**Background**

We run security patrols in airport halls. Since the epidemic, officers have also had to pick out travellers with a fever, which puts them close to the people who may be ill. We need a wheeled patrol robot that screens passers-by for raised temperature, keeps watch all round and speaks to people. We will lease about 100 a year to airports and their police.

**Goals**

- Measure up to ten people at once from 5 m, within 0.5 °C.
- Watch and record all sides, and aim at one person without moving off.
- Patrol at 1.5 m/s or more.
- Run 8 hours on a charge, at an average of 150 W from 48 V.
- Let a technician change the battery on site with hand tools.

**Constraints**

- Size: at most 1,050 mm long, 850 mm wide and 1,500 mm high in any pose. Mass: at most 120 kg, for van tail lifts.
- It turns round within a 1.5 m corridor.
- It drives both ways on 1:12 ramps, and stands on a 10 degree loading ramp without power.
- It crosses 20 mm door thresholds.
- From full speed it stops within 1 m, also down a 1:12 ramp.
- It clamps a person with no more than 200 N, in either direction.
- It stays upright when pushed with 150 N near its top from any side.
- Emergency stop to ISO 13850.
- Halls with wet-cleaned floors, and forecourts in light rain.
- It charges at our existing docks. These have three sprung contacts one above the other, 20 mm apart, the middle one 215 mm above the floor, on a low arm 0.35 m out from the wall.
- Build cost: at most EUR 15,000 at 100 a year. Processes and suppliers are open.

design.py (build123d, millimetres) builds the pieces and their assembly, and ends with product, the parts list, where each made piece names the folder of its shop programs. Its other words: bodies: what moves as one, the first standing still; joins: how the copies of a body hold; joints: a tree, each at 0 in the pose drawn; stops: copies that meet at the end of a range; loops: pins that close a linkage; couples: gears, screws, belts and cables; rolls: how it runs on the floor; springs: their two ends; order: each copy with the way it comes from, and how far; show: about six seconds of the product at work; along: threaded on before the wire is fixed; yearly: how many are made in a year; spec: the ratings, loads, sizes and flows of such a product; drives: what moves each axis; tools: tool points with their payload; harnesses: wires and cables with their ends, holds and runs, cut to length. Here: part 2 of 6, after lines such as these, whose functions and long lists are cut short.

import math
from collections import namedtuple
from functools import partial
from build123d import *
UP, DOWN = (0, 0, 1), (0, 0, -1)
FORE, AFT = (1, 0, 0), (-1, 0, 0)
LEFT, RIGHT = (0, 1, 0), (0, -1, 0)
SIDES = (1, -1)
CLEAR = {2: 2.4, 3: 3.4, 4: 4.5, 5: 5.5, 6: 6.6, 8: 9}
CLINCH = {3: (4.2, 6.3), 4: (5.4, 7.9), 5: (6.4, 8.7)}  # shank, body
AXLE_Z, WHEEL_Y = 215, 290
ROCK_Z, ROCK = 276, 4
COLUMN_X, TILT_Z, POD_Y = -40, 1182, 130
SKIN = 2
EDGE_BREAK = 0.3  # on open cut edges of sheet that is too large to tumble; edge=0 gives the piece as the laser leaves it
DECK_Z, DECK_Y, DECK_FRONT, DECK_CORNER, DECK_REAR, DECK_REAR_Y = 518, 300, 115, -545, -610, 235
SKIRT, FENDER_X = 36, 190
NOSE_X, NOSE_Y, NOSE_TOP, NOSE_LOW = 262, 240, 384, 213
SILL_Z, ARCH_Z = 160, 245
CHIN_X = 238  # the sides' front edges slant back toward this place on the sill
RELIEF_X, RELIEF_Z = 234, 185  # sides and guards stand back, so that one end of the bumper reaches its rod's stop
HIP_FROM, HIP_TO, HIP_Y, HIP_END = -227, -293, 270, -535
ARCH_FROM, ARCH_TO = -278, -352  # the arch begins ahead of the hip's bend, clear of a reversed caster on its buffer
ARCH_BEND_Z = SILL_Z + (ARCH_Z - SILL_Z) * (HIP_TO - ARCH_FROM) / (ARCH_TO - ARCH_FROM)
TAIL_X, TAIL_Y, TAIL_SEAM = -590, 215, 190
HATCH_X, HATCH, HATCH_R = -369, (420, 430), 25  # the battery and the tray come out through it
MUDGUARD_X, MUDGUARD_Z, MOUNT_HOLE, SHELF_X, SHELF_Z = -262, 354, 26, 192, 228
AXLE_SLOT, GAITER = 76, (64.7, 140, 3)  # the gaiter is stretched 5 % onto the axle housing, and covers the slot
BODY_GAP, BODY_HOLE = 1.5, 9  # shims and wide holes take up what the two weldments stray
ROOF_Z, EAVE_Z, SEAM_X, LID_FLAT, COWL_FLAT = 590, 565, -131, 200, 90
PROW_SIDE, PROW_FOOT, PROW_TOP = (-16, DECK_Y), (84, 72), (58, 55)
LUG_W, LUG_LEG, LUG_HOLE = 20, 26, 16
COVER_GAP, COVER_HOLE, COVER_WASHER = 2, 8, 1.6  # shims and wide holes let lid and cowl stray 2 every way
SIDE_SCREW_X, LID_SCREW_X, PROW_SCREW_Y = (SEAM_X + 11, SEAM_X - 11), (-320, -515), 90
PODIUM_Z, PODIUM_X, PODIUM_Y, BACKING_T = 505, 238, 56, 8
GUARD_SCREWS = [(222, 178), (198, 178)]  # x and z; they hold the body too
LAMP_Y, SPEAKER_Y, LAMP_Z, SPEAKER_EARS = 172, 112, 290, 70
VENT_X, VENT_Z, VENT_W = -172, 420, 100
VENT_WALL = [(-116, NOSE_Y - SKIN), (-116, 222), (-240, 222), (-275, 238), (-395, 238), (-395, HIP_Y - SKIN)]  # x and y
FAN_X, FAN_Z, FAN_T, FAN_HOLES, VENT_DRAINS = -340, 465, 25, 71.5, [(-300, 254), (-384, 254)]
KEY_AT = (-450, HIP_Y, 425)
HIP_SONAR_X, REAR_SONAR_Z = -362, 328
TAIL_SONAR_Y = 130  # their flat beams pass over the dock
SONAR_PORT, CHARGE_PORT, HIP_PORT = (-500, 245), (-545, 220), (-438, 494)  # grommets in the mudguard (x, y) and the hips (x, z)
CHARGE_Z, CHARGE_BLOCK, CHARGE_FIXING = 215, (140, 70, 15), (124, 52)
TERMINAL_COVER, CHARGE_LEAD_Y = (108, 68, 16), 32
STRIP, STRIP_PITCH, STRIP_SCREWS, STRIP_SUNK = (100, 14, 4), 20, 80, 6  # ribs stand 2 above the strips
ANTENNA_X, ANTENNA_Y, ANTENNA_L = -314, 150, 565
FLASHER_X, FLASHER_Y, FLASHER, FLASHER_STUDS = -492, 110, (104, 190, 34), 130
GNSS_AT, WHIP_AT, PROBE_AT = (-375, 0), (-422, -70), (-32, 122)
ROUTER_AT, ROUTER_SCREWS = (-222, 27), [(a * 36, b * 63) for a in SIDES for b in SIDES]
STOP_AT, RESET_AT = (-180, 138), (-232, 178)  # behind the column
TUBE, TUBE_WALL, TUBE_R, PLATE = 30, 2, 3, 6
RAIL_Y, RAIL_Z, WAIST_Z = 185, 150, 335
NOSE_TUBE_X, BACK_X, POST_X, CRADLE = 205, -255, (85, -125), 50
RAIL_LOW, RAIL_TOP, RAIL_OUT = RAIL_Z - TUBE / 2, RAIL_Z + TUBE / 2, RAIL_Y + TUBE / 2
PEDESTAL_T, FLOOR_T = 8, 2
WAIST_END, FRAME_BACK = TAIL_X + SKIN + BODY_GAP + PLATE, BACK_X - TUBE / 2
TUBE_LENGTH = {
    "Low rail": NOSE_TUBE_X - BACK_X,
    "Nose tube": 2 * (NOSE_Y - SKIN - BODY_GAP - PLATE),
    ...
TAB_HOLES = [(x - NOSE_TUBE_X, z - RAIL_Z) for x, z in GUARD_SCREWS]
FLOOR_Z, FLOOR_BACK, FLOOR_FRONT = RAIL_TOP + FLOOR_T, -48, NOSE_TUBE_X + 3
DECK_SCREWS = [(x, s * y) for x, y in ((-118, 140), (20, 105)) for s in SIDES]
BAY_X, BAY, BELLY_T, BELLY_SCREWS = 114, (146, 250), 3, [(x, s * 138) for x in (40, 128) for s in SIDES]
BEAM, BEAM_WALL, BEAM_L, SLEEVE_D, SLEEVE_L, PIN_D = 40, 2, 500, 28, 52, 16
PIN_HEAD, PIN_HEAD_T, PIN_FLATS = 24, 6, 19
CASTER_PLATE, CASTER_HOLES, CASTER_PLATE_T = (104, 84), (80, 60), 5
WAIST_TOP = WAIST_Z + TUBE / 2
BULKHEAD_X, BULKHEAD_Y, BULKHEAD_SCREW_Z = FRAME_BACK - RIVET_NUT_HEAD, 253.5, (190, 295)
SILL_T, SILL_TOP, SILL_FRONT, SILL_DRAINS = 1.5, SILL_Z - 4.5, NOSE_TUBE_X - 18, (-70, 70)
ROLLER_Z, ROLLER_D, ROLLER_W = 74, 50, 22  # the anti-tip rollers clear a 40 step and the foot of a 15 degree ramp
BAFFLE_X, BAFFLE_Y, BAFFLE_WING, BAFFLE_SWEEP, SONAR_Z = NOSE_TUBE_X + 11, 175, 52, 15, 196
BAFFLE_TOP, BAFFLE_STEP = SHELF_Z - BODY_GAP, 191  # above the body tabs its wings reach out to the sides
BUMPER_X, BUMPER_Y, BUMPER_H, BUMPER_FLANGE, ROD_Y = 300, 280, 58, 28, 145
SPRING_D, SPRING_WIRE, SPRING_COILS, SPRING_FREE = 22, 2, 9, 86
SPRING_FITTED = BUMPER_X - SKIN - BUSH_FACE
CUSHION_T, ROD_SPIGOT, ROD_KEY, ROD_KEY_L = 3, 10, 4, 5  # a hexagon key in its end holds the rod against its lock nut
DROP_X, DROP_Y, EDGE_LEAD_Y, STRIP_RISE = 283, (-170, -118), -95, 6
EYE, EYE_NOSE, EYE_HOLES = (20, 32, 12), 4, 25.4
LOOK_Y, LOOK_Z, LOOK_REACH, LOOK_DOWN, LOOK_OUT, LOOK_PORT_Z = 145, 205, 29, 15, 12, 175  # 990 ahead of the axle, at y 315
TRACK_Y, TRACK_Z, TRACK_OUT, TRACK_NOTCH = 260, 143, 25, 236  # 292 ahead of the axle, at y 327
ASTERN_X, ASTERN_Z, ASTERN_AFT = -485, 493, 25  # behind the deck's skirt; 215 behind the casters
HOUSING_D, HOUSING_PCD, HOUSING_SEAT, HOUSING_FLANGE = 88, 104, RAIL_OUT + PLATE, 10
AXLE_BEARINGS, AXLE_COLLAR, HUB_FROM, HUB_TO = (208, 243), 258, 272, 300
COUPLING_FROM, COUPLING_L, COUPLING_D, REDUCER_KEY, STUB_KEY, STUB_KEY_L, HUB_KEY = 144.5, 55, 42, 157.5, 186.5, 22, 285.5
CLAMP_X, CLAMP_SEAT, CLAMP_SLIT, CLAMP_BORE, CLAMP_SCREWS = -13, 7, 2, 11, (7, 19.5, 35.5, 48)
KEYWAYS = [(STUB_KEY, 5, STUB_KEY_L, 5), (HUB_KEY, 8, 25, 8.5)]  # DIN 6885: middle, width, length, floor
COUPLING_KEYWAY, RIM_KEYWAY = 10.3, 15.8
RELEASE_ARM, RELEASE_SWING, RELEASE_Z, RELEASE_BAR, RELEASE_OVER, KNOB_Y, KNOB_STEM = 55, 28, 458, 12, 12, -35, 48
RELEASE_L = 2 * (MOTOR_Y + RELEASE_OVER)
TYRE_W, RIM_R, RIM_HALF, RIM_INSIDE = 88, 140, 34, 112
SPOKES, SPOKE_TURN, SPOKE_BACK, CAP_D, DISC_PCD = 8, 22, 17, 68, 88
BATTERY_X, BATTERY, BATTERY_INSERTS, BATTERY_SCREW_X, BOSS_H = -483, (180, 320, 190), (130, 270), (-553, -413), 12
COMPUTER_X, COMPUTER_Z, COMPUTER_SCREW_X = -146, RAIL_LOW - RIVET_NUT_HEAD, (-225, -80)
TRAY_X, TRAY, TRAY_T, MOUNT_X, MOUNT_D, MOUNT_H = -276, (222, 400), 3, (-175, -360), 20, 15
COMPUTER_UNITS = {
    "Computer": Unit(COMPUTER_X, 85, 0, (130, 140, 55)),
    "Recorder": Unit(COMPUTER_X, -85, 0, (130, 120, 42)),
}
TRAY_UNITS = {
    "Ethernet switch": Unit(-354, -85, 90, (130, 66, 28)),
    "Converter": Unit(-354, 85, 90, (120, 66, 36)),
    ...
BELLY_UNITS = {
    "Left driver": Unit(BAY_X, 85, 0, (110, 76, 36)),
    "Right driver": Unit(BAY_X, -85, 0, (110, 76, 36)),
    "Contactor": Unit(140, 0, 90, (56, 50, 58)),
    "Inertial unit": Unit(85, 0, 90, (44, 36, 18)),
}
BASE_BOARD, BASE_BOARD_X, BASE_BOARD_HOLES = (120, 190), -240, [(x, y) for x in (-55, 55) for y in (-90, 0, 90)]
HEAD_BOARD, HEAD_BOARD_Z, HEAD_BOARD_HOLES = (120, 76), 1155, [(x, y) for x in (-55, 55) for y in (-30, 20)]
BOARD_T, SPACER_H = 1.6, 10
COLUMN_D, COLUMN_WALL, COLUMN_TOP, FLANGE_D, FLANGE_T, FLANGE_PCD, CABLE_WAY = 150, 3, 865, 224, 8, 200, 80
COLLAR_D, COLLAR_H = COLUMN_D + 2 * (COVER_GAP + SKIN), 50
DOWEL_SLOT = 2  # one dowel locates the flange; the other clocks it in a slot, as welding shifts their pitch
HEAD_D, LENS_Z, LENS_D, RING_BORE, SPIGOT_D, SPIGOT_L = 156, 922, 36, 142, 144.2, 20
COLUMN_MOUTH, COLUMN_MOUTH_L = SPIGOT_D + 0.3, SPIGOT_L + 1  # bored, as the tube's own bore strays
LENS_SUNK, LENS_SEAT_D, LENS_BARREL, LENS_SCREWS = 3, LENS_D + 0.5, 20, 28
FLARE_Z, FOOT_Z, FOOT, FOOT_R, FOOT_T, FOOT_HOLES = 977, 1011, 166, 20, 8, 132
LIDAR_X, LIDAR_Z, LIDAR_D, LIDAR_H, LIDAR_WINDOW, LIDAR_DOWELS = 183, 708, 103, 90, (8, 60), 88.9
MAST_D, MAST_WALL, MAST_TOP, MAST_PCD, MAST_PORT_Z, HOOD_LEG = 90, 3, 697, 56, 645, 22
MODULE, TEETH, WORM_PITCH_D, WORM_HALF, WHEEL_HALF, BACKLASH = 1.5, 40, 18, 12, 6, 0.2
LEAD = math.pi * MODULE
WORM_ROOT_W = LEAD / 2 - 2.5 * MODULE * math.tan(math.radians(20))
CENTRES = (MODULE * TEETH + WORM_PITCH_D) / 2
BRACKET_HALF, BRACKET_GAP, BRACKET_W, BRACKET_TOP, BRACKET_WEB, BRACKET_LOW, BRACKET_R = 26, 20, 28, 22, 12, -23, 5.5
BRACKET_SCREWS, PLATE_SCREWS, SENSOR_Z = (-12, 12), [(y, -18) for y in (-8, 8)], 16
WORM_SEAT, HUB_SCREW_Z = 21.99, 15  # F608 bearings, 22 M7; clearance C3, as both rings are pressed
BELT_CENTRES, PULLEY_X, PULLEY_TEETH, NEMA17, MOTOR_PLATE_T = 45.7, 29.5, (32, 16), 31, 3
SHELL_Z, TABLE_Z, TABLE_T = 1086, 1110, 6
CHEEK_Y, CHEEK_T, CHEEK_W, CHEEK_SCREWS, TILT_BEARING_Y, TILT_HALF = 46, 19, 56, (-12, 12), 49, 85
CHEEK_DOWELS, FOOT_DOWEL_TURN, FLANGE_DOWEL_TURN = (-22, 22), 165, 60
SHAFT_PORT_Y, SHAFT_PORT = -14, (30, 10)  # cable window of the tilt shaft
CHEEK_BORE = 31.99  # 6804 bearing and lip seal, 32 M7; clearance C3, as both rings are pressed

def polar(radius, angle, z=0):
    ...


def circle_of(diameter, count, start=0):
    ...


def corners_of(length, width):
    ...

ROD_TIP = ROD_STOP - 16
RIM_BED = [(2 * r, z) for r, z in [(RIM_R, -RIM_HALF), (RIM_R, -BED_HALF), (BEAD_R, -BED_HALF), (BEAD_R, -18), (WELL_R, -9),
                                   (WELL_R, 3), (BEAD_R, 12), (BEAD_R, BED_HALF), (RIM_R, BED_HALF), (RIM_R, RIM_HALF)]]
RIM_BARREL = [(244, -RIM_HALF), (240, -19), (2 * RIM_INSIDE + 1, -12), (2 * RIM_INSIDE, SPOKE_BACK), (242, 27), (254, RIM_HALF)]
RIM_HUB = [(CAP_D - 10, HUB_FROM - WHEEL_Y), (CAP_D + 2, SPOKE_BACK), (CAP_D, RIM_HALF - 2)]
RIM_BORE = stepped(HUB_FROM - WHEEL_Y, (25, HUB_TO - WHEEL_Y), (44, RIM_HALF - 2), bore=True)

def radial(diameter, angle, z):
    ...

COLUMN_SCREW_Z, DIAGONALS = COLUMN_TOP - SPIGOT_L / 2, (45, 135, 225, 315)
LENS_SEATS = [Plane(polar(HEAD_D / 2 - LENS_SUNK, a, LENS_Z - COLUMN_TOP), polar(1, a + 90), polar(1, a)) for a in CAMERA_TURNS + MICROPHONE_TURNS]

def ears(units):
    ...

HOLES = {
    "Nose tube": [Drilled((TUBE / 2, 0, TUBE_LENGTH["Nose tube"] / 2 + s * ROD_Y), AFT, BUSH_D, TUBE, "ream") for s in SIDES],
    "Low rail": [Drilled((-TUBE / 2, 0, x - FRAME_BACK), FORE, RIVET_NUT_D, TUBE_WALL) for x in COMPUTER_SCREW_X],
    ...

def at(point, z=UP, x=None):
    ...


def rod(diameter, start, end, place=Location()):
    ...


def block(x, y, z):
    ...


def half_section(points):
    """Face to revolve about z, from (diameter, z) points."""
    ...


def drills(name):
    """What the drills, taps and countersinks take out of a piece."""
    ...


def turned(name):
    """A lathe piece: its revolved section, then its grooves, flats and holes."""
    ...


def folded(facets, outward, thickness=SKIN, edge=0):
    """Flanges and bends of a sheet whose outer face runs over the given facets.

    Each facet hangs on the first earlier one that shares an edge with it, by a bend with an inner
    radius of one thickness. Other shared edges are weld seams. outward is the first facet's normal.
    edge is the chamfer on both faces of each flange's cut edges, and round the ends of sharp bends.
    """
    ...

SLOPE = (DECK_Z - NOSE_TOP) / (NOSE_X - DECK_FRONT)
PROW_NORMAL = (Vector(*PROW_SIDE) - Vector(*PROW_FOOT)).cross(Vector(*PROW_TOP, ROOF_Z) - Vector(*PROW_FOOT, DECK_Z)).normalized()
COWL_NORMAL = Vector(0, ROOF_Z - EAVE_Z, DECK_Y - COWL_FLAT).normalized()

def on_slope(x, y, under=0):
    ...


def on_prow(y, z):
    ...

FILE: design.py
def roof(y, flat, under=0):
    """Height of the lid or cowl, which is level out to flat and falls from there to the eave."""
    fall = (ROOF_Z - EAVE_Z) / (DECK_Y - flat)
    return ROOF_Z - fall * max(abs(y) - flat, 0) - under * math.hypot(1, fall)


def both_sides(points):
    return [*points, *[(x, -y, z) for x, y, z in reversed(points)]]


def left_and_right(*facets):
    return [[(x, s * y, z) for x, y, z in facet] for facet in facets for s in SIDES]


def wall(a, b, low):
    return [a, b, (b[0], b[1], low), (a[0], a[1], low)]


LAMPS = [at((NOSE_X, s * LAMP_Y, LAMP_Z), FORE, UP) for s in SIDES]
SPEAKERS = [at((NOSE_X - SKIN, s * SPEAKER_Y, LAMP_Z), AFT, UP) for s in SIDES]
SPEAKER_STUDS = [p * Pos(s * SPEAKER_EARS / 2, 0, -SKIN) for p in SPEAKERS for s in SIDES]
PROBE = at((*PROBE_AT, roof(PROBE_AT[1], COWL_FLAT)), COWL_NORMAL, FORE)
PROW_SCREWS = [at(on_prow(s * PROW_SCREW_Y, DECK_Z + 15), (PROW_NORMAL.X, s * PROW_NORMAL.Y, PROW_NORMAL.Z)) for s in SIDES]
SIDE_SCREWS = [at((x, s * DECK_Y, DECK_Z + LUG_HOLE), (0, s, 0)) for x in SIDE_SCREW_X for s in SIDES]
LID_SCREWS = [at((x, s * (DECK_Y - SKIN - LUG_HOLE), DECK_Z - SKIN), DOWN) for x in LID_SCREW_X for s in SIDES]
TAIL_SCREWS = [at((TAIL_X, s * (RAIL_Y - TAB_HOLES[0][0]), WAIST_Z - TAB_HOLES[0][1]), AFT) for s in SIDES]
FAN = at((FAN_X, VENT_WALL[3][1], FAN_Z), LEFT, AFT)
FAN_FIXINGS = [FAN * Pos(p) for p in corners_of(FAN_HOLES, FAN_HOLES)]
CHARGE = at((TAIL_X, 0, CHARGE_Z), AFT, RIGHT)
TAIL_SONARS = [at((TAIL_X, s * TAIL_SONAR_Y, REAR_SONAR_Z), AFT, UP) for s in SIDES]
HIP_SONARS = [at((HIP_SONAR_X, s * HIP_Y, REAR_SONAR_Z), (0, s, 0), UP) for s in SIDES]
HIP_PORTS = [at((HIP_PORT[0], s * HIP_Y, HIP_PORT[1]), (0, s, 0)) for s in SIDES]
HIP_NORMAL = Vector(HIP_Y - NOSE_Y, HIP_FROM - HIP_TO).normalized()
LEAD_PORT, POWER_PORT = (4, 8), (8, 12)  # bore and hole of the grommets

# Seats of the floor sensors: z stands off the wall, and x is the beam
TRACK_SEATS = [at((BUMPER_X - SKIN, s * TRACK_Y, TRACK_Z), AFT, Vector(DOWN).rotate(Axis.X, s * TRACK_OUT)) for s in SIDES]
ASTERN_SEATS = [at((ASTERN_X, s * HIP_Y, ASTERN_Z), (0, s, 0), Vector(DOWN).rotate(Axis.Y, ASTERN_AFT)) for s in SIDES]
LUG_SEATS = [Rot(0, 0, LOOK_OUT) * at((LOOK_REACH, 0, 0), LEFT, Vector(FORE).rotate(Axis.Y, s * LOOK_DOWN)) for s in SIDES]


def eye_screws(seats):
    return [seat * Pos(0, s * EYE_HOLES / 2) for seat in seats for s in SIDES]


def pierced(diameter, places):
    return [rod(diameter, -SKIN - 1, SKIN + 1, place) for place in places]


def make_deck(edge=EDGE_BREAK):
    """Deck, fenders, sloping nose and front face in one sheet."""
    front, corner, rear = on_slope(DECK_FRONT, DECK_Y), (DECK_CORNER, DECK_Y, DECK_Z), (DECK_REAR, DECK_REAR_Y, DECK_Z)
    tip, brow, hem = on_slope(FENDER_X, DECK_Y), on_slope(NOSE_X, NOSE_Y), DECK_Z - SKIRT
    mitre = (DECK_FRONT - 14, DECK_Y, hem)
    facets = [
        both_sides([front, corner, rear]),
        both_sides([front, tip, on_slope(218, 256), on_slope(238, NOSE_Y), brow]),
        both_sides([brow, (NOSE_X, NOSE_Y, NOSE_LOW)]),
        both_sides([rear, (DECK_REAR, DECK_REAR_Y, hem)]),
        *left_and_right([front, corner, (DECK_CORNER, DECK_Y, hem), mitre], wall(corner, rear, hem), [front, mitre, (138, DECK_Y, tip[2]), tip]),
    ]
    grille = [(0, 0), *circle_of(16, 6), *circle_of(30, 12), *circle_of(44, 18)]
    with BuildPart() as deck:
        add(folded(facets, UP, edge=edge))
        with BuildSketch(Plane.XY.offset(DECK_Z)):
            with Locations((HATCH_X, 0)):
                RectangleRounded(*HATCH, HATCH_R)
            with Locations((COLUMN_X, 0)):
                Circle(CABLE_WAY / 2)
                with PolarLocations(FLANGE_PCD / 2, 6, 30):
                    Circle(BODY_HOLE / 2 + 1.5)
                with PolarLocations(FLANGE_PCD / 2, 2, FLANGE_DOWEL_TURN):
                    Circle(3.5)  # the column's dowels centre the body, and so the cowl's collar
            with Locations(*DECK_SCREWS):
                Circle(BODY_HOLE / 2)
        extrude(amount=-SKIN, mode=Mode.SUBTRACT)
        add(pierced(40, [at(on_slope(LIDAR_X - 10, 0), (SLOPE, 0, 1))]) + pierced(COVER_HOLE, LID_SCREWS), mode=Mode.SUBTRACT)
        add(pierced(16.3, LAMPS) + pierced(3, SPEAKER_STUDS), mode=Mode.SUBTRACT)
        add(pierced(2.4, [p * Pos(x, y) for p in SPEAKERS for x, y in grille]), mode=Mode.SUBTRACT)
        if edge:
            chamfer(deck.edges(Select.LAST).group_by(Axis.X)[-1], edge)
    return deck.part


def side_panel(side, edge):
    top, front = DECK_Z - SKIN, NOSE_X - SKIN
    hip = [(HIP_FROM, NOSE_Y, top), (HIP_TO, HIP_Y, top)]
    tail = [(HIP_END, HIP_Y, top), (TAIL_X, TAIL_Y, top), (TAIL_X, TAIL_SEAM, top)]
    flare = (HIP_Y - NOSE_Y) * (HIP_FROM - ARCH_FROM) / (HIP_FROM - HIP_TO)
    chin = CHIN_X + (front - CHIN_X) * (RELIEF_Z - SILL_Z) / (NOSE_LOW - SILL_Z)
    relief = [(chin, NOSE_Y, RELIEF_Z), (RELIEF_X, NOSE_Y, RELIEF_Z), (RELIEF_X, NOSE_Y, SILL_Z)]
    facets = [
        [hip[0], (DECK_FRONT - 3, NOSE_Y, top), on_slope(DECK_FRONT + 1, NOSE_Y, SKIN), on_slope(front - 2, NOSE_Y, SKIN),
         (front, NOSE_Y, NOSE_TOP - 4), (front, NOSE_Y, NOSE_LOW), *relief, (HIP_FROM, NOSE_Y, SILL_Z)],
        [*hip, (HIP_TO, HIP_Y, ARCH_BEND_Z), (ARCH_FROM, NOSE_Y + flare, SILL_Z), (HIP_FROM, NOSE_Y, SILL_Z)],
        [hip[1], tail[0], (HIP_END, HIP_Y, ARCH_Z), (ARCH_TO, HIP_Y, ARCH_Z), (HIP_TO, HIP_Y, ARCH_BEND_Z)],
        wall(*tail[:2], ARCH_Z),
        wall(*tail[1:], ARCH_Z),
    ]
    with BuildPart() as panel:
        add(folded([[(x, side * y, z) for x, y, z in facet] for facet in facets], (0, side, 0), edge=edge))
        with BuildSketch(Plane.XZ.offset(-side * NOSE_Y)):
            with Locations((0, AXLE_Z - 50)):
                SlotCenterToCenter(100, AXLE_SLOT, rotation=90)  # drops over the axle housing
            with Locations(*GUARD_SCREWS):
                Circle(BODY_HOLE / 2)
        extrude(amount=SKIN, both=True, mode=Mode.SUBTRACT)
        k = SIDES.index(side)
        add(pierced(16.3, [HIP_SONARS[k]]) + pierced(LEAD_PORT[1], [HIP_PORTS[k]]) + pierced(CLEAR[3], eye_screws([ASTERN_SEATS[k]])), mode=Mode.SUBTRACT)
    return panel.part


def make_right_side(edge=EDGE_BREAK):
    return side_panel(-1, edge)


def make_left_side(edge=EDGE_BREAK):
    with BuildPart() as panel:
        add(side_panel(1, edge))
        with BuildSketch(Plane((VENT_X, NOSE_Y, VENT_Z), FORE, LEFT)), GridLocations(0, 8, 1, 8):
            SlotOverall(VENT_W, 5)
        extrude(amount=-SKIN, mode=Mode.SUBTRACT)
        if edge:
            chamfer(panel.edges(Select.LAST).filter_by(Axis.Y, reverse=True), edge)
        add(pierced(16.3, [at(KEY_AT, LEFT)]), mode=Mode.SUBTRACT)
    return panel.part


def make_rear_panel(edge=EDGE_BREAK):
    half = [(TAIL_X, TAIL_SEAM, DECK_Z - SKIN), (TAIL_X, TAIL_SEAM, ARCH_Z), (TAIL_X, 105, ARCH_Z), (TAIL_X, 78, 170)]
    with BuildPart() as panel:
        extrude(Face(Wire.make_polygon(both_sides(half))), SKIN, dir=FORE)
        if edge:
            chamfer(panel.edges().filter_by(Axis.X, reverse=True), edge)
        with BuildSketch(Plane(CHARGE)):
            RectangleRounded(100, 60, 6)
            with GridLocations(CHARGE_FIXING[0], CHARGE_FIXING[1] / 2, 2, 3):
                Circle(CLEAR[4] / 2)
        extrude(amount=-SKIN, mode=Mode.SUBTRACT)
        add(pierced(16.3, TAIL_SONARS) + pierced(BODY_HOLE, TAIL_SCREWS), mode=Mode.SUBTRACT)
    return panel.part


def make_guard():
    with BuildPart() as guard:
        with BuildSketch() as outline:
            Polygon((150, 112), (243, 116), (RELIEF_X, 180), (194, 256), (150, 256), align=None)
            fillet(outline.vertices(), 4)
            with Locations(*GUARD_SCREWS):
                Circle(CLEAR[5] / 2, mode=Mode.SUBTRACT)
        extrude(amount=SKIN)
    return guard.part


def make_vent_wall():
    """Walls off a chamber behind the vent slots: spray meets its blind part and drains, and the fan blows out from its far end."""
    top = [(x, y, DECK_Z - SKIN) for x, y in VENT_WALL]
    facets = [wall(top[k], top[k + 1], MUDGUARD_Z + SKIN) for k in (3, 2, 1, 0, 4)]
    with BuildPart() as screen:
        add(folded(facets, RIGHT))
        add(pierced(76, [FAN]) + pierced(CLINCH[4][0], FAN_FIXINGS), mode=Mode.SUBTRACT)
    return screen.part


def make_mudguard():
    """Roofs the caster well from wall to wall; its tongue is the floor of the vent's chamber."""
    inner, back, (tongue_x, tongue_y) = HIP_Y - SKIN, TAIL_X + SKIN, VENT_WALL[1]
    tail = [(HIP_TO - 0.6, inner), (HIP_END + 1, inner), (back, TAIL_Y - 1)]
    flare = (HIP_Y - NOSE_Y) * (MUDGUARD_X - tail[0][0]) / (HIP_FROM - HIP_TO)
    tongue = [(MUDGUARD_X, tongue_y - 3), (tongue_x + 3, tongue_y - 3), (tongue_x + 3, NOSE_Y - SKIN), (HIP_FROM - 0.6, NOSE_Y - SKIN)]
    with BuildPart() as shelf:
        with BuildSketch() as outline:
            Polygon(*tongue, *tail, *[(x, -y) for x, y in tail[::-1]], (MUDGUARD_X, flare - inner), align=None)
            fillet(outline.vertices(), 3)
            with Locations(*[(x, s * RAIL_Y) for x in (MOUNT_X[1], *BATTERY_SCREW_X) for s in SIDES]):
                Circle(MOUNT_HOLE / 2, mode=Mode.SUBTRACT)
            with Locations(*[(SONAR_PORT[0], s * SONAR_PORT[1]) for s in SIDES]):
                Circle(LEAD_PORT[1] / 2, mode=Mode.SUBTRACT)
            with Locations(CHARGE_PORT):
                Circle(POWER_PORT[1] / 2, mode=Mode.SUBTRACT)
            with Locations(*VENT_DRAINS):
                Circle(3, mode=Mode.SUBTRACT)
        extrude(amount=SKIN)
    return shelf.part


def make_nose_shelf():
    """Shuts the nose from below, and laps over the baffle."""
    with BuildPart() as shelf:
        with BuildSketch():
            RectangleRounded(NOSE_X - SKIN - SHELF_X, 2 * (NOSE_Y - SKIN), 2, align=(Align.MIN, Align.CENTER))
        extrude(amount=SKIN)
    return shelf.part


def make_charge_block():
    with BuildPart() as insulator:
        Box(*CHARGE_BLOCK, align=(Align.CENTER, Align.CENTER, Align.MIN))
        with BuildSketch(Plane.XY.offset(CHARGE_BLOCK[2])), GridLocations(0, STRIP_PITCH, 1, 3):
            SlotOverall(STRIP[0] + 0.4, STRIP[1] + 0.4)
        extrude(amount=-STRIP_SUNK, mode=Mode.SUBTRACT)
        add(drills("Charge block"), mode=Mode.SUBTRACT)
    return insulator.part


def make_charge_strip():
    with BuildPart() as strip:
        with BuildSketch():
            SlotOverall(*STRIP[:2])
        extrude(amount=STRIP[2])
        add(drills("Charge strip"), mode=Mode.SUBTRACT)
    return strip.part


def make_terminal_cover():
    """Shuts in the charge terminals on the inside of the rear panel."""
    length, width, height = TERMINAL_COVER
    with BuildPart() as cover:
        with BuildSketch():
            SlotCenterToCenter(CHARGE_FIXING[0], 14)
            with GridLocations(CHARGE_FIXING[0], 0, 2, 1):
                Circle(CLEAR[4] / 2, mode=Mode.SUBTRACT)
        extrude(amount=3)
        for inset, mode in ((0, Mode.ADD), (SKIN, Mode.SUBTRACT)):
            with BuildSketch():
                RectangleRounded(length - 2 * inset, width - 2 * inset, 6 - inset)
            extrude(amount=height - inset, mode=mode)
        with BuildSketch(Plane.XZ), Locations((-CHARGE_LEAD_Y, 0)):
            SlotCenterToCenter(14, 8, rotation=90)
        extrude(amount=width, mode=Mode.SUBTRACT)
    return cover.part


def make_podium():
    back = (DECK_FRONT + (DECK_Z - PODIUM_Z + SKIN) / SLOPE, PODIUM_Y, PODIUM_Z)
    corner, low = (PODIUM_X, PODIUM_Y, PODIUM_Z), on_slope(PODIUM_X - SKIN, PODIUM_Y)
    toe = (PODIUM_X, PODIUM_Y, low[2])
    facets = [both_sides([back, corner]), both_sides([corner, toe]), *left_and_right([back, corner, toe, low, on_slope(back[0], PODIUM_Y)])]
    centre = Pos(LIDAR_X, 0, PODIUM_Z)
    with BuildPart() as podium:
        add(folded(facets, UP))
        add(pierced(36, [centre]) + pierced(CLEAR[5], [centre * Pos(p) for p in circle_of(MAST_PCD, 3, 60)]), mode=Mode.SUBTRACT)
    return podium.part


def make_podium_plate():
    """Leads a push on the mast into the podium's walls."""
    with BuildPart() as plate:
        with BuildSketch():
            with Locations((4, 0)):
                RectangleRounded(92, 2 * PODIUM_Y - 9, 4)
            Circle(18, mode=Mode.SUBTRACT)
        extrude(amount=BACKING_T)
        add(drills("Podium plate"), mode=Mode.SUBTRACT)
    return plate.part


def make_cowl(edge=EDGE_BREAK):
    back = SEAM_X + 0.5
    lap = lambda y, z: (on_prow(y, z)[0] + 0.8, y, z)
    ridge, eave = [lap(COWL_FLAT, ROOF_Z), (back, COWL_FLAT, ROOF_Z)], [(back, DECK_Y, EAVE_Z), lap(DECK_Y, EAVE_Z)]
    facets = [both_sides([lap(PROW_TOP[1], ROOF_Z), *ridge]),
              *left_and_right(ridge + eave, [*eave, lap(DECK_Y, DECK_Z), (back, DECK_Y, DECK_Z)])]
    with BuildPart() as cowl:
        add(folded(facets, UP, edge=edge))
        add(pierced(COLLAR_D - 2 * SKIN, [Pos(COLUMN_X, 0, ROOF_Z)]) + pierced(12.3, [PROBE]) + pierced(COVER_HOLE, SIDE_SCREWS[:2]), mode=Mode.SUBTRACT)
    return cowl.part


def make_prow(edge=EDGE_BREAK):
    low, high, end = DECK_Z + 0.9, ROOF_Z - SKIN, DECK_Y - SKIN
    crease = [on_prow(PROW_FOOT[1] + (PROW_TOP[1] - PROW_FOOT[1]) * (z - DECK_Z) / (ROOF_Z - DECK_Z), z) for z in (low, high)]
    wing = [*crease, on_prow(COWL_FLAT, high), on_prow(end - 2, roof(end - 2, COWL_FLAT, SKIN)), on_prow(end, EAVE_Z - 4), on_prow(end, low)]
    with BuildPart() as prow:
        add(folded([both_sides(crease), *left_and_right(wing)], FORE, edge=edge))
        add(pierced(COVER_HOLE, PROW_SCREWS), mode=Mode.SUBTRACT)
    return prow.part


def make_collar():
    with BuildPart() as collar:
        with BuildSketch():
            Circle(COLLAR_D / 2)
            Circle(COLLAR_D / 2 - SKIN, mode=Mode.SUBTRACT)
        extrude(amount=COLLAR_H)
    return collar.part


def make_lid(edge=EDGE_BREAK):
    front = SEAM_X - 0.5
    ridge, eave = [(DECK_REAR, LID_FLAT, ROOF_Z), (front, LID_FLAT, ROOF_Z)], [(front, DECK_Y, EAVE_Z), (DECK_CORNER, DECK_Y, EAVE_Z)]
    bevel = [*ridge, *eave, (DECK_REAR, DECK_REAR_Y, roof(DECK_REAR_Y, LID_FLAT))]
    with BuildPart() as lid:
        add(folded([both_sides(ridge), *left_and_right(bevel, wall(*eave, DECK_Z))], UP, edge=edge))
        with BuildSketch(Plane.XY.offset(ROOF_Z)):
            with Locations((ANTENNA_X, ANTENNA_Y), (ANTENNA_X, -ANTENNA_Y), GNSS_AT, RESET_AT):
                Circle(16.3 / 2)
            with Locations(STOP_AT):
                Circle(22.3 / 2)  # IEC 60947-5-1 button hole
            with Locations(WHIP_AT):
                Circle(8.3 / 2)
            with Locations((FLASHER_X, FLASHER_Y), (FLASHER_X, -FLASHER_Y)):
                Circle(7)
                with GridLocations(0, FLASHER_STUDS, 1, 2):
                    Circle(CLEAR[4] / 2)
            with Locations(ROUTER_AT), Locations(*ROUTER_SCREWS):
                Circle(CLEAR[4] / 2)
        extrude(amount=-SKIN, mode=Mode.SUBTRACT)
        add(pierced(COVER_HOLE, SIDE_SCREWS[2:]), mode=Mode.SUBTRACT)
    return lid.part


def make_lid_tail(edge=EDGE_BREAK):
    under = lambda x, y: (x, y, roof(y, LID_FLAT, SKIN))
    corner = under(DECK_REAR, DECK_REAR_Y)
    middle = both_sides([(DECK_REAR, DECK_REAR_Y, DECK_Z), corner, under(DECK_REAR, LID_FLAT)])
    with BuildPart() as tail:
        add(folded([middle, *left_and_right(wall(corner, (DECK_CORNER - SKIN, DECK_Y - SKIN, EAVE_Z - 3.5), DECK_Z))], AFT, edge=edge))
    return tail.part


def make_lid_rib():
    """Closes the front of the lid, where it stands above the cowl."""
    x, end = SEAM_X - 0.5, DECK_Y - 8
    half = [(x, LID_FLAT, roof(LID_FLAT, LID_FLAT, SKIN)), (x, end, roof(end, LID_FLAT, SKIN)), (x, end, EAVE_Z - 10), (x, COWL_FLAT, ROOF_Z - 18)]
    with BuildPart() as rib:
        extrude(Face(Wire.make_polygon(both_sides(half))), SKIN, dir=AFT)
    return rib.part


def lug(lean, hole_z):
    """Weld-on angle with a clinch nut in its upright leg, which faces +x."""
    top = (-LUG_LEG * math.sin(lean), LUG_W / 2, LUG_LEG * math.cos(lean))
    heel = (0, LUG_W / 2, 0)
    with BuildPart() as angle:
        add(folded([both_sides([heel, top]), both_sides([heel, (-20, LUG_W / 2, 0)])], FORE))
        add(pierced(CLINCH[4][0], [at((-hole_z * math.tan(lean), 0, hole_z), (math.cos(lean), 0, math.sin(lean)))]), mode=Mode.SUBTRACT)
    return angle.part


def make_lug():
    return lug(0, LUG_HOLE)


def make_prow_lug():
    return lug(math.asin(PROW_NORMAL.Z), (PROW_SCREWS[0] * Pos(0, 0, -SKIN - COVER_GAP)).position.Z - DECK_Z)


# ---------------------------------------------------------------- frame


def square_tube(name, length, size=TUBE, thickness=TUBE_WALL):
    with BuildPart() as tube:
        with BuildSketch():
            RectangleRounded(size, size, TUBE_R)
            RectangleRounded(size - 2 * thickness, size - 2 * thickness, TUBE_R - thickness, mode=Mode.SUBTRACT)
        extrude(amount=length)
        if name in HOLES:
            add(drills(name), mode=Mode.SUBTRACT)
    return tube.part


def make_low_rail():
    return square_tube("Low rail", TUBE_LENGTH["Low rail"])


def make_nose_tube():
    return square_tube("Nose tube", TUBE_LENGTH["Nose tube"])


def make_cross_tube():
    return square_tube("Cross tube", TUBE_LENGTH["Cross tube"])


def make_post():
    return square_tube("Post", TUBE_LENGTH["Post"])


def make_short_post():
    return square_tube("Short post", TUBE_LENGTH["Short post"])


def make_waist_rail():
    return square_tube("Waist rail", TUBE_LENGTH["Waist rail"])


def make_caster_beam():
    return square_tube("Caster beam", BEAM_L, BEAM, BEAM_WALL)


def make_drive_plate():
    low, (front, back) = RAIL_Z - 5 - AXLE_Z, POST_X
    with BuildPart() as plate:
        with BuildSketch() as outline:
            Polygon((back, low), (front, low), (front, 70), (-50, 70), (back, 10), align=None)
            fillet(outline.vertices(), 5)
            Circle(HOUSING_D / 2, mode=Mode.SUBTRACT)
        extrude(amount=PLATE)
        add(drills("Drive plate"), mode=Mode.SUBTRACT)
    return plate.part


def make_pedestal():
    with BuildPart() as plate:
        with BuildSketch():
            with Locations((sum(POST_X) / 2, 0)):
                RectangleRounded(POST_X[0] - POST_X[1] + TUBE + 12, 2 * RAIL_OUT + 8, 8)
                with GridLocations(0, 2 * RAIL_OUT, 1, 2):
                    RectangleRounded(164, 156, 20, mode=Mode.SUBTRACT)
            with Locations((COLUMN_X, 0)):
                Circle(COLUMN_D / 2, mode=Mode.SUBTRACT)
            with Locations((79, 0)):
                SlotOverall(120, 26, rotation=90, mode=Mode.SUBTRACT)
        extrude(amount=PEDESTAL_T)
        add(drills("Pedestal"), mode=Mode.SUBTRACT)
    return plate.part


def make_floor():
    with BuildPart() as floor:
        with BuildSketch():
            with Locations(((FLOOR_FRONT + FLOOR_BACK) / 2, 0)):
                Rectangle(FLOOR_FRONT - FLOOR_BACK, 2 * RAIL_Y - 14)
            with Locations(*[(POST_X[0], s * RAIL_Y) for s in SIDES]):
                RectangleRounded(TUBE + 10, TUBE + 10, 4, mode=Mode.SUBTRACT)
            with Locations((BAY_X, 0)):
                RectangleRounded(*BAY, 8, mode=Mode.SUBTRACT)
            with Locations(*BELLY_SCREWS):
                Circle(CLINCH[5][0] / 2, mode=Mode.SUBTRACT)
        extrude(amount=FLOOR_T)
    return floor.part


def make_belly_plate():
    """Carries and cools the servo drivers, and comes off from below, between the bumper rods."""
    with BuildPart() as plate:
        with BuildSketch():
            with Locations((BAY_X - 8, 0)):
                RectangleRounded(BAY[0] + 20, BAY[1] + 14, 6)
            with Locations((BAY_X - 31, 0)):
                RectangleRounded(120, BAY[1] + 50, 6)
            with Locations(*BELLY_SCREWS):
                Circle(CLEAR[5] / 2, mode=Mode.SUBTRACT)
            with Locations(*ears(BELLY_UNITS)):
                Circle(CLINCH[4][0] / 2, mode=Mode.SUBTRACT)
        extrude(amount=BELLY_T)
    return plate.part


def make_body_tab():
    with BuildPart() as tab:
        with BuildSketch():
            with Locations((6, 11)):
                RectangleRounded(46, 56, 4)
            Circle(4, mode=Mode.SUBTRACT)  # vents the tube
        extrude(amount=PLATE / 2, both=True)
        add(drills("Body tab"), mode=Mode.SUBTRACT)
    return tab.part


def make_pivot_lug():
    top = WAIST_Z + 8 - ROCK_Z
    with BuildPart() as plate:
        with BuildSketch() as outline:
            Polygon((-22, -24), (22, -24), (40, top), (-40, top), align=None)
            fillet(outline.vertices(), 8)
        extrude(amount=PLATE)
        add(drills("Pivot lug"), mode=Mode.SUBTRACT)
    return plate.part


def make_caster_pad():
    with BuildPart() as pad:
        with BuildSketch():
            RectangleRounded(*CASTER_PLATE, 8)
            with GridLocations(*CASTER_HOLES, 2, 2):
                Circle(CLEAR[8] / 2, mode=Mode.SUBTRACT)
        extrude(amount=PLATE)
    return pad.part


def make_beam_sleeve():
    return turned("Beam sleeve")


def make_beam_bush():
    return turned("Beam bush")


def make_beam_pin():
    """A spanner holds its head against the lock nut."""
    with BuildPart() as pin:
        add(turned("Beam pin"))
        with BuildSketch(), GridLocations(0, PIN_FLATS + PIN_HEAD, 1, 2):
            Rectangle(PIN_HEAD, PIN_HEAD)
        extrude(amount=-PIN_HEAD_T, mode=Mode.SUBTRACT)
    return pin.part


def make_battery_boss():
    return turned("Battery boss")


def make_battery_plate():
    with BuildPart() as plate:
        with BuildSketch():
            with Locations((BATTERY_X, 0)):
                RectangleRounded(BATTERY[0], 2 * RAIL_OUT, 10)
                RectangleRounded(BATTERY_INSERTS[0] - 20, BATTERY_INSERTS[1] - 30, 15, mode=Mode.SUBTRACT)
                with GridLocations(*BATTERY_INSERTS, 2, 2):
                    Circle(CLEAR[6] / 2, mode=Mode.SUBTRACT)
            with Locations(*[(x, s * RAIL_Y) for x in BATTERY_SCREW_X for s in SIDES]):
                Circle(4, mode=Mode.SUBTRACT)
        extrude(amount=BELLY_T)
    return plate.part


def make_computer_plate(edge=EDGE_BREAK):
    """Carries and cools computer and recorder under the low rails; its lip closes the step up to the floor."""
    z, inner, outer = COMPUTER_Z - BELLY_T, RAIL_Y - TUBE / 2 - BODY_GAP, RAIL_OUT - 2
    toe = (FLOOR_BACK + 4, inner, z)
    base = [toe, (toe[0] - 8, inner, z), (toe[0] - 8, outer, z), (BACK_X, outer, z)]
    with BuildPart() as plate:
        add(folded([both_sides(base), both_sides([toe, (toe[0], inner, RAIL_TOP - 1)])], DOWN, BELLY_T, edge))
        with BuildSketch(Plane.XY.offset(z)):
            with Locations(*[(x, s * RAIL_Y) for x in COMPUTER_SCREW_X for s in SIDES]):
                Circle(4)
            with Locations(*ears(COMPUTER_UNITS)):
                Circle(CLINCH[4][0] / 2)
        extrude(amount=BELLY_T, mode=Mode.SUBTRACT)
    return plate.part


def sill_line(inset):
    """The lower edge of the left side, from the bulkhead forward."""
    flare = (HIP_Y - NOSE_Y) * (HIP_FROM - FRAME_BACK) / (HIP_FROM - HIP_TO)
    return [(FRAME_BACK, NOSE_Y + flare - inset), (HIP_FROM, NOSE_Y - inset), (SILL_FRONT, NOSE_Y - inset)]


def make_sill(edge=EDGE_BREAK):
    """Shuts the slot between low rail and side, beside a tyre. It lies lower than the floor, and drains."""
    front, back, seat = POST_X[0] + 0.5, POST_X[1] - 0.5, HOUSING_SEAT + 0.5
    with BuildPart() as sill:
        with BuildSketch():
            Polygon(*sill_line(0.5)[::-1], (FRAME_BACK, RAIL_OUT), (back, RAIL_OUT), (back, seat), (front, seat), (front, RAIL_OUT), (SILL_FRONT, RAIL_OUT), align=None)
            with Locations(*[(x, seat + 6) for x in SILL_DRAINS]):
                Circle(2, mode=Mode.SUBTRACT)
        extrude(amount=SILL_T / 2, both=True)
        if edge:
            chamfer([e for face in sill.faces().filter_by(Axis.Z) for e in face.outer_wire().edges()], edge)
    return sill.part


def make_bulkhead(edge=EDGE_BREAK):
    """Parts the caster well from the computers and the drives."""
    low = SILL_TOP - SILL_T
    with BuildPart() as bulkhead:
        with BuildSketch():
            with Locations((0, (low + WAIST_TOP) / 2)):
                RectangleRounded(2 * BULKHEAD_Y, WAIST_TOP - low, 2)
            with Locations((0, WAIST_TOP)), GridLocations(2 * RAIL_Y, 0, 2, 1):
                RectangleRounded(TUBE + 2, 2 * TUBE + 2, 3, mode=Mode.SUBTRACT)
            with Locations(*[(s * RAIL_Y, z) for z in BULKHEAD_SCREW_Z for s in SIDES]):
                Circle(4, mode=Mode.SUBTRACT)
        extrude(amount=SKIN)
        if edge:
            chamfer([e for face in bulkhead.faces().filter_by(Axis.Z) for e in face.outer_wire().edges()], edge)
    return bulkhead.part


def make_roller_leg():
    top = RAIL_LOW - ROLLER_Z
    with BuildPart() as leg:
        with BuildSketch() as outline:
            Polygon((-12, -14), (12, -14), (12, top), (-55, top), align=None)
            fillet(outline.vertices().group_by(Axis.Y)[0], 10)
            Circle(4.2, mode=Mode.SUBTRACT)
        extrude(amount=PLATE / 2, both=True)
    return leg.part


def baffle_wing(side, share):
    """Place on one of the nose baffle's swept wings, at a share of its length."""
    turn = side * BAFFLE_SWEEP
    return at(Vector(BAFFLE_X, side * BAFFLE_Y, SONAR_Z) + polar(share * BAFFLE_WING, side * 90 + turn), polar(1, turn), UP)


SONARS = [baffle_wing(1, 0.5), at((BAFFLE_X, 0, SONAR_Z), FORE, UP), baffle_wing(-1, 0.5)]
LOOK_PORTS = [at((BAFFLE_X, s * (LOOK_Y + EYE[2] / 2), LOOK_PORT_Z), FORE) for s in SIDES]


def make_nose_baffle():
    """Keeps spray out of the gap over the bumper, and aims the three sonars."""
    on_wing = lambda share, z: (*tuple(baffle_wing(1, share).position)[:2], z)
    crease = [(BAFFLE_X, BAFFLE_Y, BAFFLE_TOP), (BAFFLE_X, BAFFLE_Y, RAIL_TOP)]
    wing = [*crease, on_wing(1, RAIL_TOP), on_wing(1, BAFFLE_STEP), on_wing(1.2, BAFFLE_STEP), on_wing(1.2, BAFFLE_TOP)]
    with BuildPart() as baffle:
        add(folded([both_sides(crease), *left_and_right(wing)], FORE))
        add(pierced(16.3, SONARS) + pierced(LEAD_PORT[1], LOOK_PORTS), mode=Mode.SUBTRACT)
        with BuildSketch(Plane.YZ.offset(BAFFLE_X)), Locations((-35, RAIL_TOP)):  # for the bumper's lead
            RectangleRounded(56, 36, 6)
        extrude(amount=-SKIN, mode=Mode.SUBTRACT)
    return baffle.part


def make_sensor_lug():
    """Aims a floor sensor far ahead; turned over, it serves the other side."""
    heel, foot, tip = (Vector(p) + (0, 0, 19) for p in ((0, 0, 0), (0, -18, 0), polar(LOOK_REACH + 9, LOOK_OUT)))
    with BuildPart() as angle:
        add(folded([wall(tuple(heel), tuple(end), -19) for end in (foot, tip)], AFT))
        add(pierced(CLEAR[3], eye_screws(LUG_SEATS)), mode=Mode.SUBTRACT)
    return angle.part

def make_tray():
    with BuildPart() as tray:
        with BuildSketch():
            with Locations((TRAY_X, 0)):
                RectangleRounded(*TRAY, 10)
            with Locations(*[(x, s * RAIL_Y) for x in MOUNT_X for s in SIDES]):
                Circle(CLEAR[6] / 2, mode=Mode.SUBTRACT)
            with Locations(*ears(TRAY_UNITS)):
                Circle(CLINCH[4][0] / 2, mode=Mode.SUBTRACT)
            with Locations(*[(BASE_BOARD_X + x, y) for x, y in BASE_BOARD_HOLES]):
                Circle(CLINCH[3][0] / 2, mode=Mode.SUBTRACT)
        extrude(amount=TRAY_T)
    return tray.part


def bare_board(size, holes):
    with BuildPart() as board:
        with BuildSketch():
            Rectangle(*size)
            with Locations(*holes):
                Circle(1.6, mode=Mode.SUBTRACT)
        extrude(amount=BOARD_T)
    return board.part


def make_base_board():
    return bare_board(BASE_BOARD, BASE_BOARD_HOLES)


def make_head_board():
    return bare_board(HEAD_BOARD, HEAD_BOARD_HOLES)


# ---------------------------------------------------------------- drive wheels


def make_axle():
    with BuildPart() as axle:
        add(turned("Axle"))
        for z, width, length, floor in KEYWAYS:
            with BuildSketch(Plane.YZ.offset(floor)), Locations((0, z)):
                SlotOverall(length, width, rotation=90)
            extrude(amount=width, mode=Mode.SUBTRACT)
    return axle.part


def make_axle_housing():
    return turned("Axle housing")


def make_axle_spacer():
    return turned("Axle spacer")


def make_hub_washer():
    return turned("Hub washer")


def make_coupling():
    """Slit clamp sleeve: two M6 screws at 12 kN grip each shaft with 80 N m, so the keys only back it up."""
    with BuildPart() as sleeve:
        add(turned("Coupling"))
        add(block((0, COUPLING_KEYWAY), (-2.5, 2.5), (0, COUPLING_L)), mode=Mode.SUBTRACT)
        add(block((-COUPLING_D, 0), (-CLAMP_SLIT / 2, CLAMP_SLIT / 2), (0, COUPLING_L)), mode=Mode.SUBTRACT)
        with BuildSketch(Plane.XZ.offset(-CLAMP_SEAT)), Locations(*[(CLAMP_X - CLAMP_BORE / 2, z) for z in CLAMP_SCREWS]):
            SlotCenterToCenter(CLAMP_BORE, CLAMP_BORE)
        extrude(amount=COUPLING_D, dir=LEFT, mode=Mode.SUBTRACT)
    return sleeve.part


def make_release_rod():
    with BuildPart() as bar:
        with BuildSketch():
            Rectangle(RELEASE_BAR, RELEASE_BAR)
        extrude(amount=RELEASE_L)
        add(drills("Release rod"), mode=Mode.SUBTRACT)
    return bar.part


def spoke():
    """One swept spoke, which flares into the rim and narrows toward its face."""
    with BuildPart() as blade:
        for z, w in ((SPOKE_BACK, 5), (RIM_HALF - 2, 3.5)):
            with BuildSketch(Plane.XY.offset(z)):
                with BuildLine():
                    lead = ThreePointArc((28, -w - 0.5), (80, 5 - w), (130, 17 - w))
                    trail = ThreePointArc((28, w - 0.5), (80, 5 + w), (127, 27 + w))
                    Line(lead @ 0, trail @ 0)
                    Line(lead @ 1, trail @ 1)
                make_face()
        loft(ruled=True)
    return blade.part


def make_rim():
    """10-inch drop-centre rim: one side of a bead lies in the well while the other goes over the flange."""
    with BuildPart() as rim:
        with PolarLocations(0, SPOKES, SPOKE_TURN):
            add(spoke())
        revolve(half_section([(0, -RIM_HALF), *RIM_BED, (0, RIM_HALF)]), Axis.Z, mode=Mode.INTERSECT)
        revolve(half_section([*RIM_BED, *RIM_BARREL[::-1]]), Axis.Z)
        revolve(half_section([*RIM_HUB, *RIM_BORE[::-1]]), Axis.Z)
        add(block((0, RIM_KEYWAY), (-4, 4), (HUB_FROM - WHEEL_Y, HUB_TO - WHEEL_Y)), mode=Mode.SUBTRACT)
        add(drills("Rim"), mode=Mode.SUBTRACT)
    return rim.part


def make_splash_disc():
    """Shuts the openings between the spokes against fingers and spray."""
    with BuildPart() as disc:
        with BuildSketch():
            Circle(RIM_INSIDE - 1.5)
            Circle(CAP_D / 2 + 2.5, mode=Mode.SUBTRACT)
            with PolarLocations(DISC_PCD / 2, 4, SPOKE_TURN):
                Circle(CLEAR[3] / 2, mode=Mode.SUBTRACT)
        extrude(amount=SKIN)
    return disc.part


def make_hub_cap():
    return turned("Hub cap")


# ---------------------------------------------------------------- bumper


def make_bumper_carrier(edge=EDGE_BREAK):
    top, low, back = RAIL_Z + BUMPER_H / 2, RAIL_Z - BUMPER_H / 2, BUMPER_X - BUMPER_FLANGE
    facets = [both_sides([(BUMPER_X, BUMPER_Y, top), (BUMPER_X, BUMPER_Y, low), (BUMPER_X, TRACK_NOTCH, low)]),
              *[both_sides([(BUMPER_X, y, z), (back, y, z)]) for y, z in ((BUMPER_Y, top), (TRACK_NOTCH, low))]]
    with BuildPart() as carrier:
        add(folded(facets, FORE, edge=edge))
        add(pierced(ROD_SPIGOT + 0.6, [at((BUMPER_X, s * ROD_Y, RAIL_Z), FORE) for s in SIDES]) + pierced(3, eye_screws(TRACK_SEATS)), mode=Mode.SUBTRACT)
        add(pierced(8.3, [Pos(DROP_X, y, low) for y in DROP_Y] + [at((BUMPER_X, EDGE_LEAD_Y, RAIL_Z), FORE)]), mode=Mode.SUBTRACT)
    return carrier.part


def make_bumper_rod():
    with BuildPart() as bar:
        add(turned("Bumper rod"))
        with BuildSketch(Plane.XY.offset(ROD_TIP)):
            RegularPolygon(ROD_KEY / 2, 6, major_radius=False)
        extrude(amount=ROD_KEY_L, mode=Mode.SUBTRACT)
    return bar.part


def make_bumper_bush():
    return turned("Bumper bush")


def make_bumper_spring():
    return ring(SPRING_D - 2 * SPRING_WIRE, SPRING_D, SPRING_FITTED)


# ---------------------------------------------------------------- column and lidar


def round_tube(name, diameter, thickness, length):
    with BuildPart() as tube:
        with BuildSketch():
            Circle(diameter / 2)
            Circle(diameter / 2 - thickness, mode=Mode.SUBTRACT)
        extrude(amount=length)
        add(drills(name), mode=Mode.SUBTRACT)
    return tube.part


def make_column():
    length = COLUMN_TOP - DECK_Z
    with BuildPart() as column:
        add(round_tube("Column", COLUMN_D, COLUMN_WALL, length))
        add(rod(COLUMN_MOUTH, length - COLUMN_MOUTH_L, length), mode=Mode.SUBTRACT)
    return column.part


def make_column_flange():
    with BuildPart() as flange:
        with BuildSketch():
            Circle(FLANGE_D / 2)
            Circle(COLUMN_D / 2 + 0.15, mode=Mode.SUBTRACT)  # centres the column
            with PolarLocations(FLANGE_PCD / 2, 6, 30):
                Circle(CLEAR[8] / 2, mode=Mode.SUBTRACT)
        extrude(amount=FLANGE_T)
        add(drills("Column flange"), mode=Mode.SUBTRACT)
        clocking = HOLES["Column flange"][1]
        with BuildSketch(), Locations(clocking.at):
            SlotCenterToCenter(DOWEL_SLOT, clocking.d, rotation=FLANGE_DOWEL_TURN)
        extrude(amount=FLANGE_T, mode=Mode.SUBTRACT)
    return flange.part


def camera_ring_outside(stock=0):
    """Spigot, drum, and the flare from round to square under the head."""
    flare, top = FLARE_Z - COLUMN_TOP, FOOT_Z - COLUMN_TOP
    with BuildSketch(Plane.XY.offset(top - 8)) as square:
        RectangleRounded(FOOT, FOOT, FOOT_R)
    breaks = [a + s * 8 for a in DIAGONALS for s in (-1, 1)]
    round_end = Wire([Edge.make_three_point_arc(*[polar(HEAD_D / 2, turn, flare) for turn in (a, (a + b) / 2, b)])
                      for a, b in zip(breaks, breaks[1:] + [breaks[0] + 360])])
    with BuildPart() as drum:
        add(Solid.make_loft([round_end, square.sketch.wire()], ruled=True))
        extrude(square.sketch, 8 + stock)
        extrude(Face(round_end), flare + stock, dir=DOWN)
        add(rod(SPIGOT_D + 2 * stock, -SPIGOT_L, 0))
        if stock:
            fillet(drum.edges(Select.NEW).sort_by(Axis.Z)[-1], 0.8)
    return drum.part


def camera_ring_room(past=0):
    top = FOOT_Z - COLUMN_TOP + past
    with BuildPart() as room:
        revolve(half_section([(0, -SPIGOT_L), (132, -SPIGOT_L), (132, 2), (RING_BORE, 10), (RING_BORE, top), (0, top)]), Axis.Z)
    return room.part


def make_camera_ring():
    with BuildPart() as housing:
        add(camera_ring_outside())
        add(camera_ring_room(), mode=Mode.SUBTRACT)
        add([rod(LENS_SEAT_D, 0, LENS_SUNK + 1, seat.location) for seat in LENS_SEATS], mode=Mode.SUBTRACT)
        add(drills("Camera ring"), mode=Mode.SUBTRACT)
    return housing.part


def make_mast():
    return round_tube("Mast", MAST_D, MAST_WALL, MAST_TOP - PODIUM_Z)


def make_mast_foot():
    return turned("Mast foot")


def make_lidar_seat():
    return turned("Lidar seat")


def make_lidar_hood():
    """Guard ring over the lidar, on two legs at the back."""
    inner, outer, low, top = LIDAR_D + 0.4, LIDAR_D + 6, MAST_TOP - LIDAR_Z, LIDAR_H + 3
    with BuildPart() as hood:
        revolve(half_section([(inner, LIDAR_WINDOW[1]), (outer, LIDAR_WINDOW[1]), (outer, top), (78, top), (78, top - 2.5), (inner, top - 2.5)]), Axis.Z)
        fillet(hood.edges().group_by(Axis.Z)[-1].sort_by(SortBy.LENGTH)[-1], 3)
        leg = half_section([(inner, low), (outer, low), (outer, LIDAR_WINDOW[1]), (inner, LIDAR_WINDOW[1])])
        for s in SIDES:
            revolve(leg.rotate(Axis.Z, 170 + s * HOOD_LEG), Axis.Z, 20)
            add(rod(CLEAR[3], -1, 5, at(*radial(outer, 180 + s * HOOD_LEG, low + 5.5))), mode=Mode.SUBTRACT)
    return hood.part


# ---------------------------------------------------------------- pan-tilt head


def make_head_foot():
    with BuildPart() as foot:
        with BuildSketch():
            RectangleRounded(FOOT, FOOT, FOOT_R)
            with Locations((0, 10)):
                SlotCenterToCenter(20, 9, rotation=90, mode=Mode.SUBTRACT)  # the slip ring's leads slide in
        extrude(amount=FOOT_T)
        with BuildSketch() as window:  # the pan motor hangs through it
            Polygon((-32, 15), (54, 15), (54, 46), (32, 63), (0, 71), (-32, 63), align=None)
            fillet(window.vertices(), 4)
        extrude(amount=FOOT_T, mode=Mode.SUBTRACT)
        add(drills("Head foot"), mode=Mode.SUBTRACT)
    return foot.part


def make_pan_base():
    return turned("Pan base")


def make_pan_spacer():
    return turned("Pan spacer")


def make_pan_inner_spacer():
    return turned("Pan inner spacer")


def make_pan_shaft():
    return turned("Pan shaft")


def make_turntable():
    return turned("Turntable")


def make_cheek():
    with BuildPart() as cheek:
        with BuildSketch():
            Circle(CHEEK_W / 2)
            Rectangle(CHEEK_W, TILT_Z - TABLE_Z, align=(Align.CENTER, Align.MAX))
        extrude(amount=CHEEK_T)
        seat = TILT_BEARING_Y - CHEEK_Y
        bore = [(0, 0), (28, 0), (28, seat), (CHEEK_BORE, seat), (CHEEK_BORE, CHEEK_T - 0.5), (CHEEK_BORE + 1, CHEEK_T), (0, CHEEK_T)]
        revolve(half_section(bore), Axis.Z, mode=Mode.SUBTRACT)
        add([rod(8, CHEEK_T - 6, CHEEK_T, Pos(x, -CENTRES)) for x in BRACKET_SCREWS], mode=Mode.SUBTRACT)
        add(drills("Cheek"), mode=Mode.SUBTRACT)
    return cheek.part


def make_tilt_shaft():
    with BuildPart() as shaft:
        add(turned("Tilt shaft"))
        with BuildSketch(Plane.YZ), Locations((0, SHAFT_PORT_Y)):
            SlotOverall(*SHAFT_PORT, rotation=90)
        extrude(amount=11, mode=Mode.SUBTRACT)
    return shaft.part


def make_worm_bracket():
    with BuildPart() as bracket:
        add(block((-BRACKET_HALF, BRACKET_HALF), (-BRACKET_W / 2, BRACKET_W / 2), (BRACKET_LOW, BRACKET_TOP)))
        with BuildSketch(Plane.XZ), Locations((0, BRACKET_WEB)):
            RectangleRounded(2 * BRACKET_GAP, 60, BRACKET_R, align=(Align.CENTER, Align.MAX))
        extrude(amount=BRACKET_W, both=True, mode=Mode.SUBTRACT)
        with BuildSketch(Plane.YZ):
            Circle(WORM_SEAT / 2)
        extrude(amount=BRACKET_HALF, both=True, mode=Mode.SUBTRACT)
        add(drills("Worm bracket"), mode=Mode.SUBTRACT)
    return bracket.part


def make_motor_plate():
    """NEMA 17 face; the slots tension the belt."""
    with BuildPart() as plate:
        with BuildSketch():
            with Locations((0, -40.5)):
                RectangleRounded(42, 55, 3)
            with Locations(*PLATE_SCREWS):
                Circle(CLEAR[3] / 2, mode=Mode.SUBTRACT)
            with Locations((0, -BELT_CENTRES)):
                SlotCenterToCenter(1.5, 22.5, rotation=90, mode=Mode.SUBTRACT)
                with GridLocations(NEMA17, NEMA17, 2, 2):
                    SlotCenterToCenter(1.5, CLEAR[3], rotation=90, mode=Mode.SUBTRACT)
        extrude(amount=MOTOR_PLATE_T)
    return plate.part


def make_worm():
    root, tip = WORM_PITCH_D / 2 - 1.25 * MODULE, WORM_PITCH_D / 2 + MODULE + 0.3
    mouth = WORM_ROOT_W / 2 + (tip - root) * math.tan(math.radians(20))
    groove = half_section([(2 * root, -WORM_ROOT_W / 2), (2 * tip, -mouth), (2 * tip, mouth), (2 * root, WORM_ROOT_W / 2)])
    one_turn = Solid.sweep(groove, Wire([Edge.make_helix(LEAD, LEAD, WORM_PITCH_D / 2)]), is_frenet=True)
    with BuildPart() as worm:
        add(turned("Worm"), rotation=(0, 0, 100))
        for k in range(-3, 3):
            add(one_turn.moved(Pos(0, 0, k * LEAD)), mode=Mode.SUBTRACT, clean=False)
    return worm.part


def gear_outline(z):
    """Involute teeth at height z of the right-handed wheel."""
    pitch_r, pressure = MODULE * TEETH / 2, math.radians(20)
    base, twist = pitch_r * math.cos(pressure), math.degrees(z * MODULE / WORM_PITCH_D / pitch_r)
    involute = lambda r: math.tan(a := math.acos(min(base / r, 1))) - a
    half = lambda r: math.degrees((LEAD / 2 - BACKLASH) / (2 * pitch_r) + involute(pitch_r) - involute(r))
    radii, edges = (pitch_r - 1.25 * MODULE, pitch_r, pitch_r + MODULE), []
    flank = lambda k, s: [polar(r, twist + k * 360 / TEETH + s * half(r), z) for r in radii]
    for k in range(TEETH):
        rising, falling = flank(k, -1), flank(k, 1)[::-1]
        edges += [Edge.make_three_point_arc(*rising), Edge.make_line(rising[2], falling[0]),
                  Edge.make_three_point_arc(*falling), Edge.make_line(falling[2], flank(k + 1, -1)[0])]
    return Wire(edges)
